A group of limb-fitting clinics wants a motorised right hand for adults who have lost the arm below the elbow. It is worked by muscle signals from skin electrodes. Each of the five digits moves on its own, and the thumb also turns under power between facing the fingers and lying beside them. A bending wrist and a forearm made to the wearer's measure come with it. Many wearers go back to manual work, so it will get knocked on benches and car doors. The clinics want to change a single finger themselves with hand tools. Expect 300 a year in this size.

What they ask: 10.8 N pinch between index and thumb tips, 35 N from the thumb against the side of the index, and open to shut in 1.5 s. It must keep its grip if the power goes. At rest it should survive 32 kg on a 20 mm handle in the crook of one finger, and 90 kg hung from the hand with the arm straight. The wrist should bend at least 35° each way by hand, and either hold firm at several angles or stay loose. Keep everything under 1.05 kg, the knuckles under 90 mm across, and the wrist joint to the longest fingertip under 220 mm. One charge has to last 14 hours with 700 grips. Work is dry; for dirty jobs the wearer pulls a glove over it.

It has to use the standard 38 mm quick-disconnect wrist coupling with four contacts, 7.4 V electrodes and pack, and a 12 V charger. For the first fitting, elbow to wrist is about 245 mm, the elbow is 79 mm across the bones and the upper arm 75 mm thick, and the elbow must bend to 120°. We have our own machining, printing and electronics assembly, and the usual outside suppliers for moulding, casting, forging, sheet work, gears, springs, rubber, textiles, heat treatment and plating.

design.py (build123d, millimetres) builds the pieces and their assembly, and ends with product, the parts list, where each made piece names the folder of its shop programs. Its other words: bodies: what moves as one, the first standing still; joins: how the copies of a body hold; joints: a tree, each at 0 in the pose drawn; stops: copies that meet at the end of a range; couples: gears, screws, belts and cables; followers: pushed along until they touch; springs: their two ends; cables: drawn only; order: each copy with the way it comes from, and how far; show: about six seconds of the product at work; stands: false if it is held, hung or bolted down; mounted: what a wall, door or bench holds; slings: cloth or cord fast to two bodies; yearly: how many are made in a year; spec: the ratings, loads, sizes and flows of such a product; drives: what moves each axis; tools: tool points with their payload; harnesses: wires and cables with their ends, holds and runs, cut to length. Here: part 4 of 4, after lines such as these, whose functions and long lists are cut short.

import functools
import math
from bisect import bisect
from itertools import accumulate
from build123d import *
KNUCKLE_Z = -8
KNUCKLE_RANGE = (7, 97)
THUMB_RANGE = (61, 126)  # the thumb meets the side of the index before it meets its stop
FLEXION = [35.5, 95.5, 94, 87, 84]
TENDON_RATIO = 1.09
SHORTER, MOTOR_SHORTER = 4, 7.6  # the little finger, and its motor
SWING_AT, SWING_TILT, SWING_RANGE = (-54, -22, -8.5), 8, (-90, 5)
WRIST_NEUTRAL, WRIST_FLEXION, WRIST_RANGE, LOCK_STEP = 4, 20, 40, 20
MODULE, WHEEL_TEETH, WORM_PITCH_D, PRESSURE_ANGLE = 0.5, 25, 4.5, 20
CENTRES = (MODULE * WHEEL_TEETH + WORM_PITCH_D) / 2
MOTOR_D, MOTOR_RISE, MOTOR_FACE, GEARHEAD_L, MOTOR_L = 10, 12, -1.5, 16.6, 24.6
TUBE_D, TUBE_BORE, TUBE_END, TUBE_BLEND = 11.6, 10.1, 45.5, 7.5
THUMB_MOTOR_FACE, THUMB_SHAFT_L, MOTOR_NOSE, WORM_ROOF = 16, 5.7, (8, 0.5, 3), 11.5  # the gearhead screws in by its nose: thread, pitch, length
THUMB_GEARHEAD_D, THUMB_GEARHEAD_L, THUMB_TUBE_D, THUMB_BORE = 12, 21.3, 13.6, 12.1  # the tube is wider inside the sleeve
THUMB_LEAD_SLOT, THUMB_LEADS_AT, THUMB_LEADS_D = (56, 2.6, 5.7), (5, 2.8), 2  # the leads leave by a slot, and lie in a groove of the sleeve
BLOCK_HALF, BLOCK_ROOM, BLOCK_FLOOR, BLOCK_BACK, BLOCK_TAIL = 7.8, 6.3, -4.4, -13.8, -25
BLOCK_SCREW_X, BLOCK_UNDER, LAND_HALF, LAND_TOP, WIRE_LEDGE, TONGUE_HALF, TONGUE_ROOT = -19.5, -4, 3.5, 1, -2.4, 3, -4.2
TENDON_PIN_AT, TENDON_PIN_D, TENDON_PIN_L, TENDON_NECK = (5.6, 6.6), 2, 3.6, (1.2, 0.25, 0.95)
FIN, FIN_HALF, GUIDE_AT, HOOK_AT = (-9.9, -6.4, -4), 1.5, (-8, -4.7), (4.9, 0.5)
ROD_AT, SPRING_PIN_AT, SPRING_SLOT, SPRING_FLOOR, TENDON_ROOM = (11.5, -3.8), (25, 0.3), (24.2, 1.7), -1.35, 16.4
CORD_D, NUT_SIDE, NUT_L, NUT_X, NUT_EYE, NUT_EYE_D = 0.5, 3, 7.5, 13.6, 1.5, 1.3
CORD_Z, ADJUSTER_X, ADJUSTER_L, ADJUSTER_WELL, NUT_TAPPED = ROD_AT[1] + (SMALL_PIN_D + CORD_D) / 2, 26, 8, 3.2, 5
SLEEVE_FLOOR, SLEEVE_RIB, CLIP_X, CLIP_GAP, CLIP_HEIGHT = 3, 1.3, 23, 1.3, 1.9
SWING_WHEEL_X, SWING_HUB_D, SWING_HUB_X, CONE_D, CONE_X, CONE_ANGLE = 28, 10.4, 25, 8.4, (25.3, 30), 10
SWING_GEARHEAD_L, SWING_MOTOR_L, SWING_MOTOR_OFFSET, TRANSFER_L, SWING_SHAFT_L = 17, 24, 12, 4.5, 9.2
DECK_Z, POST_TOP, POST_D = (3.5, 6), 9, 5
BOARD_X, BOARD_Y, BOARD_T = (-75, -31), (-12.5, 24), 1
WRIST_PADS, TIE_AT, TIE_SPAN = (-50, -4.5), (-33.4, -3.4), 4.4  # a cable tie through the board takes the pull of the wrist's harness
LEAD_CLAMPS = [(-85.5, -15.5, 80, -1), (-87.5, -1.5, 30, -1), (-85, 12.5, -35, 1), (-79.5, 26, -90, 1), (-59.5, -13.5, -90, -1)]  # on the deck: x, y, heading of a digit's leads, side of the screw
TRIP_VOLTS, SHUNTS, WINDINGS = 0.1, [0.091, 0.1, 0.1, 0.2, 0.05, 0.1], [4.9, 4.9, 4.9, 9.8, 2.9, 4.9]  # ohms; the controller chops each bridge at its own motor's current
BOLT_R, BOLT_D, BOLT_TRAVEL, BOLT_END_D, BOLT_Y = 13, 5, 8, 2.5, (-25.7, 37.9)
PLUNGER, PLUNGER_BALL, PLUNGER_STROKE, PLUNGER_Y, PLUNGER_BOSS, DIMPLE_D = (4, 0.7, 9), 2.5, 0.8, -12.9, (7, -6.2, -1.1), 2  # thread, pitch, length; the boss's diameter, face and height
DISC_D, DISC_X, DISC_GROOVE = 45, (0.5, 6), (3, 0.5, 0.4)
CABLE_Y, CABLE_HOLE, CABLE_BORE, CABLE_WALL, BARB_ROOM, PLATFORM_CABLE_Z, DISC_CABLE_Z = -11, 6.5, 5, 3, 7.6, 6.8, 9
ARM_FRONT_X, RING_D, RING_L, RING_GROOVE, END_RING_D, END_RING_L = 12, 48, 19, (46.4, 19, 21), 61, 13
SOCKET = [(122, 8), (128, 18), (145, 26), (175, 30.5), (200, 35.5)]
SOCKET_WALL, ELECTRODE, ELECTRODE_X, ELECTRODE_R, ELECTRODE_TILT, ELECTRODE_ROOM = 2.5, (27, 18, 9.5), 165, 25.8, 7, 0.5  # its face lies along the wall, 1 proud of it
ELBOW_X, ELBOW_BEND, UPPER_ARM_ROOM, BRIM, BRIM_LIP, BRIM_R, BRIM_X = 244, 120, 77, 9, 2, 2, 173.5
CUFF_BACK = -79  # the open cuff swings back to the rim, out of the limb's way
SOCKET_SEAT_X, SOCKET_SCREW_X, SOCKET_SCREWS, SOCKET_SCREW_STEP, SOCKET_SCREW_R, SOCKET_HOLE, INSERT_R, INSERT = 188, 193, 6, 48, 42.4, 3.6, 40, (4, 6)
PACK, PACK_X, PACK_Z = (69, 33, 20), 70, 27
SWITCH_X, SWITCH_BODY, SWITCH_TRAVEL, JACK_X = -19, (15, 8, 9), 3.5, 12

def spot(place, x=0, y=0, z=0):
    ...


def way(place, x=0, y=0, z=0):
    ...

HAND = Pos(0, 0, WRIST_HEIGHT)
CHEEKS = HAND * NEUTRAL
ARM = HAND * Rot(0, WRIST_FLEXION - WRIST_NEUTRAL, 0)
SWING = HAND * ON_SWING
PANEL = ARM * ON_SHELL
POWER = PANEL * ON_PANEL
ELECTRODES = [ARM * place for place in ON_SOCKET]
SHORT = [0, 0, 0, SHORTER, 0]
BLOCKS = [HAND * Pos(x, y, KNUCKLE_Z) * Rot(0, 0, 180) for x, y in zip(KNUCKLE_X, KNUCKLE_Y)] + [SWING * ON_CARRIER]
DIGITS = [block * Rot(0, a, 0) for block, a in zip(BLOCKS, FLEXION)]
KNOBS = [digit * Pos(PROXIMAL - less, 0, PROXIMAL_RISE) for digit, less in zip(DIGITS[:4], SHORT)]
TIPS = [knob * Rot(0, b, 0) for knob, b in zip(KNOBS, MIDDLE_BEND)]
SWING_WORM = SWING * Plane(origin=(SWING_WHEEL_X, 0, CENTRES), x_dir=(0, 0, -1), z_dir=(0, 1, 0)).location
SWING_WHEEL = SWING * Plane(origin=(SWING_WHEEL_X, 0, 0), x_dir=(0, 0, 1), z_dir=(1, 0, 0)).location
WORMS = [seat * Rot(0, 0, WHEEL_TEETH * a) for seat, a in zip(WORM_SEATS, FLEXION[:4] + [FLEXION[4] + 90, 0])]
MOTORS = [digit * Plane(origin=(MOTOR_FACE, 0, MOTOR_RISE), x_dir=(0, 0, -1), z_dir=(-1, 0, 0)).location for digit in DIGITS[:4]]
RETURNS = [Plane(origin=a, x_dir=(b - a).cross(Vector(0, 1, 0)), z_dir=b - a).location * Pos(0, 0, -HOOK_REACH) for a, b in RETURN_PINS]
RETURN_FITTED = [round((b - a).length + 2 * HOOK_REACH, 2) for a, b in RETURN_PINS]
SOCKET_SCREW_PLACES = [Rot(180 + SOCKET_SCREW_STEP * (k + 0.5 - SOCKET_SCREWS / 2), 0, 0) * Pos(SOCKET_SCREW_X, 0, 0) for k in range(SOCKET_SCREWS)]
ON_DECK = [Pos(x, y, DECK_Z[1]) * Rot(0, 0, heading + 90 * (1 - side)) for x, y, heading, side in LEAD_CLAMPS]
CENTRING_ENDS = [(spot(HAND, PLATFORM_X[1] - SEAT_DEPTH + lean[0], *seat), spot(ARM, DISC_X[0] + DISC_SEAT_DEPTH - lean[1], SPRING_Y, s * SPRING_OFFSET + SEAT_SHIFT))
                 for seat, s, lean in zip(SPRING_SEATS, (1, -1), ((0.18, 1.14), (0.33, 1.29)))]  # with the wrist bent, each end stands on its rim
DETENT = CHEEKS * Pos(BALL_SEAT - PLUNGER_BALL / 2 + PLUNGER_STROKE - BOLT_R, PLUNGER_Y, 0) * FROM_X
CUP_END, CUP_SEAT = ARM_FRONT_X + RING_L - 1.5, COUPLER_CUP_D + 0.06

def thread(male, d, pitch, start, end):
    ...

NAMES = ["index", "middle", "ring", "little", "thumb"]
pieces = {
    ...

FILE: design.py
    "Cover screw": {"bought": "ISO7380 M2.5x6", "finish": "blackened steel"}, "Frame screw": {"bought": "socket head cap screw M2.5 x 8, class 12.9, ISO 4762", "material": "alloy steel, class 12.9", "finish": "blackened steel", "grams": 0.59,
                    "threads": [thread(True, 2.5, 0.45, (0, 0, 0), (0, 0, -8))]},
    "Sector screw": {"bought": "ISO4762 M3x6"}, "Board screw": {"bought": "ISO4762 M2x5"}, "Plug screw": {"bought": "ISO10642 M3x10", "finish": "blackened steel"},
    "Motor screw": {"bought": "ISO7045 M1.6x3"}, "Deck screw": {"bought": "ISO7045 M2x4"},
    "Clamp screw": {"bought": "ISO4762 M2x12", "finish": "blackened steel"}, "Guard screw": {"bought": "ISO4762 M2x5", "finish": "blackened steel"},
}


def copies(name, *numbers):
    return [f"{name}-{n}" for n in numbers]

def digit_names(k):
    """The copies of digit k."""
    n = k + 1
    numbered = lambda **names: {key: f"{name}-{n}" for key, name in names.items()}
    d = {**numbered(wheel="Wheel sector", spindle="Spindle", stop="Stop pin", worm="Worm", shaft="Worm shaft"), "bushes": [f"Long worm bush-{n}", f"Worm bush-{n}"]}
    if k == 4:
        return {**d, "block": "Thumb block-1", "screw": "Thumb block screw-1", "housing": "Thumb housing-1", "motor": "Thumb gearmotor-1", "output": "Thumb gearmotor shaft-1",
                "coupling": "Thumb coupling-1", "sleeve": "Thumb sleeve-1", "cap": "Thumb cover-1", "anchors": []}
    d.update(numbered(block="Knuckle block", screw="Block screw", housing="Drive housing", motor="Gearmotor", output="Gearmotor shaft", sleeve="Finger sleeve", worm_bevel="Bevel gear",
                      knob="Middle knuckle", knob_pin="Long pin"), motor_bevel=f"Bevel gear-{n + 4}", motor_screws=copies("Motor screw", 2 * n - 1, 2 * n))
    if k == 3:
        d.update(housing="Short drive housing-1", motor="Short gearmotor-1", output="Short gearmotor shaft-1", sleeve="Short finger sleeve-1")
    return {**d, "cap": f"Knuckle cover-{n}", "anchors": copies("Tendon pin", 2 * n - 1, 2 * n), "rod": f"Long pin-{n + 4}", "guide": f"Short pin-{n}", "hook": f"Short pin-{n + 4}",
            "tip_hook": f"Short pin-{n + 8}", "pivot": f"Pivot sleeve-{n}", "pivot_screws": copies("Pivot screw", 2 * n - 1, 2 * n), "link": f"Middle link-{n}",
            "nut": f"Tendon nut-{n}", "adjuster": f"Tendon screw-{n}", "spring": f"{NAMES[k].title()} return spring-1", "tip": f"Fingertip-{k}" if k else "Index fingertip-1"}


def hinge(name, on, moves, place, axis, **more):
    return {"name": name, "type": "hinge", "on": on, "moves": moves, "at": spot(place), "axis": way(place, *axis), **more}


def put(what, place=None, side=None, travel=20, path=None):
    step = {"put": [what] if isinstance(what, str) else what}
    if side:
        step.update({"from": way(place, *side), "travel": travel})
    if path:
        step["path"] = [way(place, *move) for move in path]
    return step


X, Y, Z, NX, NY, NZ = (1, 0, 0), (0, 1, 0), (0, 0, 1), (-1, 0, 0), (0, -1, 0), (0, 0, -1)
bodies = {
    "forearm": ["Forearm shell-1"],
    "cuff": ["Elbow cuff-1"],
    "slider": ["Switch slider-1"],
    "wrist": ["Coupler plug-1", "Wrist base-1", "Lock sector-1", "Sector pin-1", "Cable bush-1", "Wrist band-1", *copies("Sector screw", 1, 2), *copies("Plug screw", 1, 2), *copies("Trunnion", 1, 2)],
    "palm": ["Wrist platform-1", "Palm frame-1", "Control board-1", "Back cover-1", "Palm cover-1", "Swing housing-1", "Swing gearmotor-1", "Swing pin-1", "Pivot bush-1", "Clamp screw-1", "Gear guard-1", "Guard screw-1",
             "Cable bush-2", "Detent plunger-1", "Upper centring spring-1", "Lower centring spring-1", "Worm bush-6", "Long worm bush-6", *copies("Cheek plate", 1, 2), *copies("Cheek screw", 1, 2, 3, 4),
             *copies("Frame screw", 1, 2, 3, 4, 5), *copies("Board screw", 1, 2, 3, 4), *copies("Cover screw", 1, 2, 3, 4), *copies("Lead clamp", 1, 2, 3, 4, 5), *copies("Deck screw", 1, 2, 3, 4, 5)],
    "lock": ["Lock bolt-1", "Lock button-1"],
    "detent": ["Detent ball-1"],
    "carrier": ["Thumb carrier-1", "Swing wheel-1", "Swing spigot-1", *copies("Clutch spring", 1, 2), "Clutch nut-1", "Pivot bush-2", "Cross pin-1", "Thumb shroud-1", *copies("Shroud eyelet", 1, 2)],
    "swing worm": ["Worm-6", "Worm shaft-6", "Swing coupling-1", "Swing output shaft-1"],
}
joints = [
    {"name": "power", "type": "slide", "on": "forearm", "moves": "slider", "at": spot(PANEL, SWITCH_X), "axis": way(PANEL, *NX), "range": [0, SWITCH_TRAVEL], "holds_by": ["Switch slider-1", "Power switch-1"]},
    hinge("elbow", "forearm", "cuff", ARM * Pos(ELBOW_X, 0, 0), NY, range=[CUFF_BACK, ELBOW_BEND], holds_by=["Elbow cuff-1", "Cuff post-1"]),  # worn, it follows the elbow from 0
    hinge("wrist rotation", "forearm", "wrist", ARM * Pos(ARM_FRONT_X + 7, 0, 0), X, holds_by=["Coupler plug-1", "Coupler cup-1"]),
    hinge("wrist flexion", "wrist", "palm", HAND, NY, range=[-WRIST_RANGE - WRIST_FLEXION, WRIST_RANGE - WRIST_FLEXION], after={"wrist lock": BOLT_TRAVEL}, holds_by=["Lock bolt-1", "Lock sector-1"]),
    {"name": "wrist lock", "type": "slide", "on": "palm", "moves": "lock", "at": spot(CHEEKS, -BOLT_R), "axis": NY, "range": [0, BOLT_TRAVEL], "holds_by": ["Detent ball-1", "Lock bolt-1"]},
    {"name": "detent", "type": "slide", "on": "palm", "moves": "detent", "at": spot(DETENT), "axis": way(DETENT, *NZ), "range": [0, PLUNGER_STROKE]},
    hinge("thumb swing", "palm", "carrier", SWING_WHEEL, Z, range=SWING_RANGE),
    hinge("swing worm", "palm", "swing worm", SWING_WORM, Z),
]
couples = [{"follows": "swing worm", "drive": "thumb swing", "ratio": WHEEL_TEETH, "between": ["Worm-6", "Swing wheel-1"]}]
# A 1.5 W motor (4.9 ohm, 3.3 mN m/A) gives 1.5 mN m without end; x 1600 x 0.2 at the joint. The short one (9.8 ohm) gives half of that.
# The thumb's 3 W motor (2.9 ohm, 3.3 mN m/A) gives 2 mN m without end; at its limit of 2 A the pad, 57 mm from the spindle, presses with 36 N, and its gearhead gives 0.31 N m.
# The motors only close the grip, for about a second: the worms hold it. With the friction of its thrust face a 6.34 degree worm locks from a coefficient of 0.07.
RATED, TORQUE_PER_AMP = [0.48, 0.48, 0.48, 0.24, 0.64, 0.48], 1.04
PEAKS = [round(TORQUE_PER_AMP * TRIP_VOLTS / ohms, 2) for ohms in SHUNTS]
drives = [{"joint": "thumb swing", "by": ["Swing gearmotor-1", "Swing output shaft-1"], "rated": RATED[5], "peak": PEAKS[5], "speed": 79}]
INSERTS = copies("Socket insert", *range(1, SOCKET_SCREWS + 1))
# Every screw in metal goes in with medium thread-locker; worms, bevels, spindles, the clutch cone and the lock bolt are greased.
joins = [
    ["End ring-1", "Forearm shell-1", "glue"], ["Lamination ring-1", "End ring-1", "glue"], ["Coupler cup-1", "Lamination ring-1", "glue"],
    *[[c, "Inner socket-1", "press"] for c in INSERTS],  # melted in
    ["Battery pack-1", "Forearm shell-1", "glue"],  # on self-adhesive hook-and-loop tape
    *[[f"Panel insert-{n}", "Switch panel-1" if n < 3 else "Forearm shell-1", "press"] for n in (1, 2, 3, 4)],  # melted in
    ["Power switch-1", "Switch panel-1", "snap"], ["Power switch-1", "Power board-1", "solder"], ["Charge socket-1", "Power board-1", "solder"],
    *[[f"Electrode-{n}", f"Electrode mount-{n}", "press"] for n in (1, 2)], *[[c, "Inner socket-1", "snap"] for c in copies("Electrode mount", 1, 2)],
    *[[c, "Wrist base-1", "press"] for c in copies("Trunnion", 1, 2)], ["Lock button-1", "Lock bolt-1", "press"], *[["Wrist band-1", c, "glue"] for c in ("Wrist base-1", "Wrist platform-1")],
    *[[c, "Swing housing-1", "press"] for c in ["Pivot bush-1", "Worm bush-6", "Long worm bush-6"]], ["Swing pin-1", "Palm frame-1", "press"],
    ["Worm-6", "Worm shaft-6", "glue"], ["Swing gearmotor-1", "Swing housing-1", "clamp"],
    *[[c, "Thumb carrier-1", "press"] for c in ["Pivot bush-2", "Cross pin-1", *copies("Shroud eyelet", 1, 2)]], ["Cable bush-1", "Wrist base-1", "snap"], ["Cable bush-2", "Wrist platform-1", "snap"],
]
springs = [{"copy": f"{name} centring spring-1", "from": ["palm", a], "to": ["wrist", b]} for name, (a, b) in zip(("Upper", "Lower"), CENTRING_ENDS)]
stops = [{"joint": "wrist lock", "at": 0, "between": ["Lock bolt-1", "Cheek plate-1"]}, {"joint": "wrist lock", "at": BOLT_TRAVEL, "between": ["Lock bolt-1", "Cheek plate-2"]},
         *[{"joint": "wrist flexion", "at": s * WRIST_RANGE - WRIST_FLEXION, "between": ["Wrist platform-1", "Lock sector-1"]} for s in (-1, 1)],
         *[{"joint": "thumb swing", "at": at, "between": ["Thumb carrier-1", "Palm frame-1"]} for at in SWING_RANGE],
         *[{"joint": "power", "at": at, "between": ["Switch slider-1", "Power switch-1"]} for at in (0, SWITCH_TRAVEL)]]
tendons, tools, order = [], [], []

for k, name in enumerate(NAMES):
    d, root, (low, high) = digit_names(k), "palm" if k < 4 else "carrier", KNUCKLE_RANGE if k < 4 else THUMB_RANGE
    base, digit, knuckle = BLOCKS[k], DIGITS[k], f"{name} knuckle"
    bodies[root] += [d["block"], d["screw"], d["wheel"], d["spindle"], d["stop"], d["cap"], *d["anchors"]]
    bodies[name] = [d["housing"], d["motor"], d["sleeve"], *d["bushes"]]
    bodies[f"{name} worm"] = [d["worm"], d["shaft"]]
    joints += [hinge(knuckle, root, name, base, Y, range=[low - FLEXION[k], high - FLEXION[k]]), hinge(f"{name} worm", name, f"{name} worm", WORMS[k], Z)]
    couples.append({"follows": f"{name} worm", "drive": knuckle, "ratio": WHEEL_TEETH, "between": [d["worm"], d["wheel"]]})
    stops += [{"joint": knuckle, "at": at - FLEXION[k], "between": [d["housing"], d["stop"]]} for at in (low, high)]
    share = 0.5 if SHORT[k] else 1
    drives.append({"joint": knuckle, "by": [d["motor"], d["output"]], "rated": RATED[k], "peak": PEAKS[k], "speed": 79})
    joins += [[d["spindle"], d["block"], "press"], *[[c, d["block"], "press"] for c in d["anchors"]], *[[c, d["housing"], "press"] for c in d["bushes"]],
              [d["worm"], d["shaft"], "glue"], [d["sleeve"], d["housing"], "snap"], *[[d["cap"], c, "snap"] for c in (d["spindle"], *d["anchors"])]]
    if k == 4:
        bodies["thumb worm"] += [d["coupling"], d["output"]]
        tools.append({"on": d["sleeve"], "at": spot(digit, 63, 0, -3.5), "payload_kg": 0.9})
        order.append({"group": "thumb drive", "steps": [
            put(d["housing"]), put(d["bushes"][0], digit, path=[(-4, 0, 0), (0, 0, -20)]), put(d["bushes"][1], digit, path=[(2, 0, 0), (0, 0, -20)]),
            put(d["worm"], digit, NZ), put(d["shaft"], digit, NX), put(d["coupling"], digit, X, 60),
            put([d["motor"], d["output"]], digit, X, 60), put(d["sleeve"], digit, X, 60)]})
        steps = [put(d["block"]), put(d["wheel"], base, X), put("@thumb drive", digit, Z, 25), put(d["stop"], base, Y), put(d["spindle"], base, Y, 25)]
    else:
        knob, tip, s = KNOBS[k], TIPS[k], f"{name} tip"
        bodies[name] += [d["knob"], d["knob_pin"], *d["motor_screws"], d["guide"], d["hook"], d["pivot"], *d["pivot_screws"]]
        bodies[f"{name} worm"].append(d["worm_bevel"])
        bodies[f"{name} output"] = [d["output"], d["motor_bevel"]]
        joints.append(hinge(f"{name} output", name, f"{name} output", MOTORS[k], Z))
        couples.append({"follows": f"{name} output", "drive": f"{name} worm", "ratio": -1, "between": [d["motor_bevel"], d["worm_bevel"]]})
        order.append({"group": f"{name} drive", "steps": [
            put(d["housing"]), put(d["bushes"][0], digit, path=[(0, 0, -4), (-12, 0, 0)]), put(d["bushes"][1], digit, path=[(0, 0, 2), (-12, 0, 0)]),
            put([d["motor"], d["output"]], digit, X, 60), put(d["motor_screws"], digit, NX), put(d["motor_bevel"], digit, NX),
            put(d["worm"], digit, NX), put(d["worm_bevel"], digit, NX), put(d["shaft"], digit, NZ),
            put(d["knob"], digit, X), put(d["knob_pin"], digit, Y), put(d["sleeve"], digit, X, 60)]})
        steps = [put(f"@{name} drive"), put(d["wheel"], digit, path=[(1.4, 0, -0.1), (14, 0, -14)]), put(d["block"], base, path=[(-3, 0, -1), (-30, 0, -22)]),
                 put(d["stop"], base, Y), put(d["spindle"], base, Y, 25)]
        bodies[s] = [d["link"], d["rod"], d["nut"], d["adjuster"], d["tip_hook"], d["tip"], d["spring"]]
        joints.append(hinge(f"{name} middle joint", name, s, knob, Y, range=[round(TENDON_RATIO * (a - FLEXION[k]), 2) for a in KNUCKLE_RANGE]))
        couples.append({"follows": f"{name} middle joint", "drive": knuckle, "ratio": TENDON_RATIO, "cable": True})  # the cord's path keeps within 6 degrees of this straight line
        springs.append({"copy": d["spring"], "from": [s, spot(RETURNS[k], 0, 0, RETURN_FITTED[k])], "to": [name, spot(RETURNS[k])]})
        joins += [[d["guide"], d["knob"], "glue"], [d["hook"], d["knob"], "glue"], [d["rod"], d["link"], "glue"], [d["tip"], d["link"], "snap"]]
        # One braided UHMWPE cord, made up on a jig with a spliced eye at each end. It is led through the nut, and its eyes are hitched on the tendon pins while the cover is off.
        tendons += [{"d": 0.5, "finish": "black plastic", "through": [
            ["palm", spot(base, TENDON_PIN_AT[0], side * 6, TENDON_PIN_AT[1])], [name, spot(digit, 12, side * 5, 7.6)], [name, spot(digit, 22, side * 4.3, 6.3)],
            [name, spot(digit, 34, side * 3.5, 4.7)], [name, spot(knob, GUIDE_AT[0] + 0.6, side * 2.8, GUIDE_AT[1] + 0.85)],
            [s, spot(tip, ROD_AT[0], side * 2.4, CORD_Z)], [s, spot(tip, NUT_X + NUT_EYE, side * NUT_SIDE / 2, CORD_Z)]]} for side in (1, -1)]
        tools.append({"on": d["tip"], "at": spot(tip, 32, 0, -8), "payload_kg": 0.9 * share})
        steps += [put(d["anchors"][0], base, Y), put(d["anchors"][1], base, NY), put(d["guide"], knob, Y), put(d["spring"], knob, NZ), put(d["hook"], knob, Y),
                  put(d["link"], tip, X), put(d["pivot"], knob, Y), put(d["pivot_screws"][0], knob, Y), put(d["pivot_screws"][1], knob, NY),
                  put(d["tip_hook"], tip, Y), put(d["rod"], tip, Y), put(d["nut"], tip, path=[(0, 0, -5), (20, 0, 0)]), put(d["adjuster"], tip, X), put(d["tip"], tip, X, 25)]
    order.append({"group": name, "steps": steps + [put(d["cap"], base, Z, 30)]})  # the cover springs over the pins' ends, and comes off again

order += [
    {"group": "clutch", "steps": [put("Swing spigot-1"), *[put(c, SWING, NX) for c in ("Swing wheel-1", *copies("Clutch spring", 1, 2), "Clutch nut-1")]]},
    {"group": "carrier", "steps": [
        put("Thumb carrier-1"), put("Pivot bush-2", SWING, NX), put("@clutch", SWING, X), put("Cross pin-1", SWING, Y),
        put("@thumb", BLOCKS[4], X, 30), put("Thumb block screw-1", BLOCKS[4], NZ), put("Thumb shroud-1", SWING, NX, 30), put("Shroud eyelet-1", SWING, NY), put("Shroud eyelet-2", SWING, Y)]},
    {"group": "swing drive", "steps": [
        put("Swing housing-1"), put("Pivot bush-1", SWING, NX), put("Long worm bush-6", SWING, path=[(0, -4, 0), (-12, 0, 0)]), put("Worm bush-6", SWING, path=[(0, 2, 0), (-12, 0, 0)]),
        put("@carrier", SWING, NX), put("Worm-6", SWING, path=[(0, 0, 1.3), (-1, 0, 0), (0, 0, 10)]), put("Worm shaft-6", SWING, NY),
        put("Swing coupling-1", SWING, Y, 30), put(["Swing gearmotor-1", "Swing output shaft-1"], SWING, Y, 30), put("Clamp screw-1", SWING, NX)]},
    {"group": "frame", "steps": [put("Palm frame-1"), put("Swing pin-1", SWING, X)]},
    {"group": "wrist base", "steps": [
        put("Wrist base-1"), put("Cable bush-1", ARM, NX), put("Trunnion-1", ARM, Y), put("Trunnion-2", ARM, NY), put("Lock sector-1", ARM, NX), put("Sector pin-1", ARM, X), put(copies("Sector screw", 1, 2), ARM, X),
        put(["Coupler plug-1", "Coupler cup-1"], ARM, X), put(copies("Plug screw", 1, 2), ARM, NX)]},
    {"group": "hand", "steps": [
        put("Wrist platform-1"), put("Cable bush-2", HAND, X), put("@swing drive", HAND, NX), put(copies("Frame screw", 4, 5), HAND, X),
        put("Gear guard-1", SWING, NY, 25), put("Guard screw-1", SWING, NX, 8), put("@frame", HAND, path=[way(SWING, -4), (-70, 0, 0)]),
        put(copies("Frame screw", 1, 2, 3), HAND, X), *[put(f"@{name}", HAND, NX, 60) for name in NAMES[3::-1]],
        put(copies("Block screw", 1, 2), HAND, path=[(0, 0, -13), (0, -45, 0)]), put(copies("Block screw", 3, 4), HAND, path=[(0, 0, -13), (0, 45, 0)]),
        put(copies("Lead clamp", 1, 2, 3, 4, 5), HAND, Z), put(copies("Deck screw", 1, 2, 3, 4, 5), HAND, Z), put("Control board-1", HAND, Z), put(copies("Board screw", 1, 2, 3, 4), HAND, Z),
        put("Lock bolt-1", HAND, Y, 55), put(["Detent plunger-1", "Detent ball-1"], DETENT, NZ), put(["Upper centring spring-1", "Lower centring spring-1"], HAND, X), put("@wrist base", CHEEKS, X, 30),
        put("Cheek plate-1", HAND, Y), put("Cheek plate-2", HAND, NY), put(copies("Cheek screw", 1, 2), HAND, Y), put(copies("Cheek screw", 3, 4), HAND, NY), put("Lock button-1", HAND, Y),
        put("Wrist band-1", ARM, path=[(-4, 0, 0), (0, 0, 20)]), put("Back cover-1", HAND, Z, 40), put(copies("Cover screw", 1, 2), HAND, Z), put("Palm cover-1", HAND, path=[(0, 0, -5), (4, 0, -7), (0, 80, 0)]), put(copies("Cover screw", 3, 4), HAND, NZ)]},
    {"group": "panel", "steps": [put("Switch panel-1"), put(["Power switch-1", "Switch slider-1"], PANEL, Z), put("Charge socket-1", PANEL, Z), put("Charge socket nut-1", PANEL, NZ),
                                 put(copies("Panel insert", 1, 2), PANEL, NZ), put("Power board-1", PANEL, NZ), put(copies("Board screw", 5, 6), PANEL, NZ)]},
    *[{"group": f"electrode {n}", "steps": [put(f"Electrode-{n}"), put(f"Electrode mount-{n}", place, Z)]} for n, place in enumerate(ELECTRODES, 1)],
    {"group": "socket", "steps": [put("Inner socket-1"), *[put(c, ARM * place, Z) for c, place in zip(INSERTS, SOCKET_SCREW_PLACES)],
                                  *[put(f"@electrode {n}", place, Z) for n, place in enumerate(ELECTRODES, 1)]]},
    put("Forearm shell-1"), put("End ring-1", ARM, NX), put("Lamination ring-1", ARM, NX, 25), put(copies("Panel insert", 3, 4), PANEL, Z), put("Battery pack-1", ARM, X, 170),
    put("@socket", ARM, X, 100), *[put(f"Socket screw-{n}", ARM * place, Z) for n, place in enumerate(SOCKET_SCREW_PLACES, 1)], put("@panel", PANEL, Z, 30), put(copies("Panel screw", 1, 2), PANEL, Z),
    put("Elbow cuff-1", ARM, X, 40), put("Cuff post-1", ARM, NY), put("Cuff post-2", ARM, Y), put("Cuff screw-1", ARM, Y), put("Cuff screw-2", ARM, NY),
    put("@hand", ARM, NX, 30),
]

KEYED = "by a numbered sleeve, and by a lead that is held too short for another socket"
LANE = 5.3  # between a digit's case and the cheek of its block
LEAD_LENGTHS = [(18, 55, 19), (18, 60, 15), (18, 58, 12), (20, 59, 16), (45, 100, 13)]  # motor to clip, over the joint to the clamp, and on to the board


def motor_wires(n):
    wire = ("AWG28 PTFE flex black", 0.6) if n == 5 else ("AWG32 PTFE flex black", 0.35)
    return [[f"M{n}A", "board.1", "motor.1", *wire], [f"M{n}B", "board.2", "motor.2", *wire]]


def wire_end(kind, copy, place, at, out, row, **more):
    return {"on": copy, "by": kind, "at": spot(place, *at), "out": way(place, *out), "row": way(place, *row), **more}


def taped(on, place, at, along, **more):
    return {"by": "tape", "on": on, "at": spot(place, *at), "along": way(place, *along), **more}


harnesses = []
for k, name in enumerate(NAMES):
    d, base, digit = digit_names(k), BLOCKS[k], DIGITS[k]
    in_digit, over_joint, to_board = LEAD_LENGTHS[k]
    if k == 4:
        lead = ((THUMB_MOTOR_FACE + THUMB_GEARHEAD_L + MOTOR_L - 0.8, 3.3, CENTRES - 3.8), (-0.6, 0.5, -0.6))
        groove, clip = (spot(digit, x, *THUMB_LEADS_AT) for x in (48, 18))
        lane = [spot(digit, 10, LANE, THUMB_LEADS_AT[1]), spot(digit, 0, LANE, 3.7), spot(base, -1, LANE, 4), spot(base, -9, LANE, 0), spot(base, BLOCK_TAIL + 4, LANE, WIRE_LEDGE + 1),
                spot(SWING, 6.5, 6.5, 0), spot(SWING, 5, 11, 6), spot(HAND, -57, -6, 2)]
    else:
        cap = MOTOR_FACE + GEARHEAD_L + MOTOR_L - (MOTOR_SHORTER if SHORT[k] else 0)
        lead = ((cap, 0, MOTOR_RISE - 1), X) if SHORT[k] else ((cap - 0.8, 0, MOTOR_RISE - MOTOR_D / 2), (-0.3, -0.3, -0.9))
        groove, clip = spot(digit, 33, -2.2, 4.2), spot(digit, CLIP_X, -SLEEVE_RIB - CLIP_GAP / 2, SLEEVE_FLOOR + CLIP_GAP / 2)
        lane = [spot(digit, 12, -2.2, 3.8), spot(digit, 8.8, -3.9, 2), spot(digit, 5, -LANE, 2.2), spot(base, 0, -LANE, 3.4), spot(base, -8, -LANE, 7), spot(base, -12, -LANE, 13.5)]
    harnesses.append({
        "name": f"{name.title()} motor", "after": d.get("knob_pin", d["motor"]),
        "ends": {"motor": wire_end("lead", d["motor"], digit, *lead, Y), "board": {"board": "Control board-1", "ref": f"J{k + 2}", "after": "Board screw-1", "keyed": KEYED}},
        "holds": {"clip": {"by": d["sleeve"], "at": clip, "along": way(digit, *NX)},
                  "clamp": {"by": f"Lead clamp-{k + 1}", "at": spot(HAND * ON_DECK[k], 0, 0, CLIP_GAP / 2), "along": way(ON_DECK[k], LEAD_CLAMPS[k][3]), "after": "Deck screw-1"}},
        "runs": [["motor", in_digit, groove, "clip", over_joint, *lane, "clamp", to_board, "board"]],
        "wires": motor_wires(k + 1)})

POLES = ["VBAT", "GND", "EMG_OPEN", "EMG_CLOSE"]  # the slip ring's four
SLIP_RING = CUP_END + 4
harnesses += [
    {"name": "Swing motor", "after": "Block screw-4",
     "ends": {"motor": wire_end("lead", "Swing gearmotor-1", SWING, (SWING_WHEEL_X - SWING_MOTOR_OFFSET - MOTOR_D / 2 + 1, 14.2, CENTRES), NX, Z),
              "board": {"board": "Control board-1", "ref": "J7", "keyed": KEYED, "after": "Board screw-1"}},
     "holds": {"tape": taped("Palm frame-1", HAND, (-55, -13.5, DECK_Z[1] + 0.7), NY)},
     "runs": [["motor", 28, spot(HAND, -52, -5, -2), spot(HAND, -54, -6, 4.5), "tape", 11, "board"]], "wires": motor_wires(6)},
    {"name": "Wrist", "after": "Lock button-1",
     "ends": {"ring": wire_end("lead", "Coupler plug-1", ARM, (DISC_X[1], CABLE_Y, DISC_CABLE_Z), NX, Y), "board": {"board": "Control board-1", "ref": "J1", "out": Z}},
     "holds": {"tie": {"tie": "Control board-1", "at": spot(HAND, *TIE_AT, POST_TOP + BOARD_T + 2.2), "along": way(HAND, -1, -0.15, 0.1)}},
     "runs": [{"via": ["ring", 58, spot(HAND, -8, CABLE_Y, 9.5), spot(HAND, -17.5, CABLE_Y, PLATFORM_CABLE_Z + 0.5), spot(HAND, -27, -7, 13.5), "tie", 21, spot(HAND, -43, -4, 14.5), "board"], "cover": "braid"}],
     "wires": [[net, f"ring.{POLES.index(net) + 1}", f"board.{pin}", wire, amps] for pin, (net, wire, amps) in enumerate(
         [("VBAT", "AWG26 flex red", 0.85)] * 2 + [("GND", "AWG26 flex black", 0.85)] * 2 + [("EMG_OPEN", "AWG30 flex grey", 0.001), ("EMG_CLOSE", "AWG30 flex blue", 0.001)], 1)]},
    # The forearm's leads are long enough to lift the panel out and unplug them.
    {"name": "Pack", "after": "Battery pack-1",
     "ends": {"pack": wire_end("Micro-Fit 2x2", "Battery pack-1", ARM, (PACK_X + PACK[0] / 2, 0, PACK_Z - 6), X, Y, keyed="by its two rows"), "board": {"board": "Power board-1", "ref": "J1"}},
     "runs": [["pack", 125, spot(ARM, 122, 6, 21), spot(ARM, 116, 24, 14), spot(ARM, 85, 27, 8), spot(ARM, 68, 20, 2), spot(POWER, -2, 2, 30), "board"]],
     "wires": [["PACK", "pack.1", "board.1", "AWG20 silicone red", 1.7], ["GND", "pack.2", "board.2", "AWG20 silicone black", 1.7], ["NTC", "pack.3", "board.3", "AWG24 silicone yellow", 0.001]]},
    {"name": "Coupler", "after": "Battery pack-1",
     "ends": {"ring": wire_end("solder", "Coupler cup-1", ARM, (SLIP_RING, 0, 0), X, Y, pitch=3), "board": {"board": "Power board-1", "ref": "J2"}},
     "runs": [["ring", 130, spot(ARM, 44, -14, 0), spot(ARM, 56, -25, 10), spot(ARM, 84, -26, 12), spot(ARM, 84, -25, -6), spot(POWER, -17, 10, 30), "board"]],
     "wires": [[net, f"board.{pin}", f"ring.{pin}", wire, amps] for pin, (net, (wire, amps)) in enumerate(zip(POLES, [
         ("AWG22 silicone red", 1.7), ("AWG22 silicone black", 1.7), ("AWG28 silicone grey", 0.001), ("AWG28 silicone blue", 0.001)]), 1)]},
    {"name": "Electrodes", "after": "@electrode 2",
     "ends": {"board": {"board": "Power board-1", "ref": "J3"},
              **{end: wire_end("JST SH 3", copy, place, (-ELECTRODE[0] / 2, 0, 7.5), NX, Y, keyed="by a marked sleeve") for end, copy, place in zip(("open", "close"), copies("Electrode", 1, 2), ELECTRODES)}},
     "holds": {"tape": taped("Inner socket-1", ARM, (SOCKET[0][0] - 1.5, 0, 0), NZ)},
     "runs": [["tape", 105, spot(ARM, 116, 2, -24), spot(ARM, 110, 22, -20), spot(ARM, 98, 22, -6), spot(POWER, 2, -8, 20), "board"],
              *[{"via": [end, 55, spot(ARM, 130, s * 22, 4), spot(ARM, 122, s * 8, 10), "tape"], "cover": "twisted"} for end, s in (("open", 1), ("close", -1))]],
     "wires": [[net, f"{end}.{pin}", f"board.{3 * k + pin}", f"AWG28 {colour}", 0.001] for k, end in enumerate(("open", "close"))
               for pin, (net, colour) in enumerate((("VEMG", "red"), ("GND", "black"), (f"EMG_{end.upper()}", "white")), 1)]},
]

OPEN = {f"{name} knuckle": (KNUCKLE_RANGE if k < 4 else THUMB_RANGE)[0] - FLEXION[k] for k, name in enumerate(NAMES)}
product = {
    "name": "Myoelectric prosthetic hand with flexing wrist and forearm",
    "yearly": 300,  # right hands of this size
    "pieces": pieces, "bodies": bodies, "joins": joins, "joints": joints, "couples": couples, "drives": drives, "tools": tools, "springs": springs,
    "stops": stops,
    "followers": [{"joint": "detent", "between": ["Detent ball-1", "Lock bolt-1"], "toward": -1}],
    "slings": [["Wrist band-1", "wrist", "palm"]],
    # VBAT   7.4 V from the protected pack through the power board's 5 A time-lag fuse and switch: Coupler harness, slip ring, Wrist harness, J1. 1.7 A running;
    #        a fist stalled at the limits takes 4.3 A from the pack, as the bridges chop; with the swing stalled as well 5.0 A, for the 0.2 s until they are cut.
    #        Their pulses then add up to 8.3 A, under the 10 A at which the pack's protection trips
    # VEMG   VBAT behind the power board's resetting 100 mA fuse, for the two electrodes
    # VIN    10 to 16 V from the jack, behind a resetting 1.1 A fuse and a blocking diode, for the charger: 8.4 V, 0.83 A, only while the pack's thermistor reads 0 to 50 C
    # VM     VBAT behind the board's 5 A fuse, for six MOSFET bridges. Running light, the motors get all of it, for 21,000 rpm;
    #        under load the controller chops them at 1 A, the index's at 1.1 A, the thumb's at 2 A and the little finger's at 0.5 A: 4.9 to 5.8 V on a stalled winding
    # +3V3   regulator U5, 60 mA: controller, flash, radio and the high sides' register U2
    # Motors index J2 on Q1 to Q4, middle J3 on Q5 to Q8, ring J4 on Q9 to Q12, little J5 on Q13 to Q16, thumb J6 on Q17 to Q20, swing J7 on Q21 to Q24, each on its own leads
    # Inputs the two electrodes reach the controller through J1.5 and J1.6; each bridge's shunt gives its motor's current
    # The worms hold without power and each drive stalls on a solid stop, so there are no brakes or encoders.
    # The power switch cuts all drives. The jack is dead without an adapter.
    "cables": tendons,
    "harnesses": harnesses,
    "order": order,
    "show": [{"move": OPEN, "seconds": 1.2},
             {"move": {"thumb swing": -35, "wrist lock": BOLT_TRAVEL}, "seconds": 1},
             {"move": {"wrist flexion": -40, "wrist rotation": -60}, "seconds": 1},
             {"move": {"wrist lock": 0, **{f"{name} knuckle": 82 - a for name, a in zip(NAMES[:4], FLEXION)}, "thumb knuckle": 31}, "seconds": 1.1},  # key grip
             {"move": {"wrist lock": BOLT_TRAVEL, "index knuckle": -20, "thumb knuckle": -20}, "seconds": 0.9},
             {"move": {"wrist flexion": 0, "wrist rotation": 0, "thumb swing": 0}, "seconds": 1},
             {"move": {"wrist lock": 0, **dict.fromkeys(OPEN, 0)}, "seconds": 0.8}],
    "stands": False,
    "mounted": ["Inner socket-1"],
    "spec": {"grams": 956, "volts": 7.4,
             "loads": [{"on": "Middle link-1", "newtons": 10.8, "way": way(TIPS[0], *Z), "at": spot(TIPS[0], 27, 0, -5)},  # tip pinch
                       {"on": "Thumb housing-1", "newtons": 35, "way": way(DIGITS[4], *Z), "at": spot(DIGITS[4], 57, 0, CENTRES - THUMB_TUBE_D / 2)},  # key grip
                       {"on": "Drive housing-2", "newtons": 314, "way": NX, "at": spot(DIGITS[1], 16.4, 0, MOTOR_RISE - TUBE_D / 2)},  # 32 kg on a 20 mm handle in the crook of one finger
                       {"on": "Palm frame-1", "newtons": 883, "way": NX, "at": spot(HAND, -84, 0, KNUCKLE_Z)}]},  # 90 kg hung on the hand
}
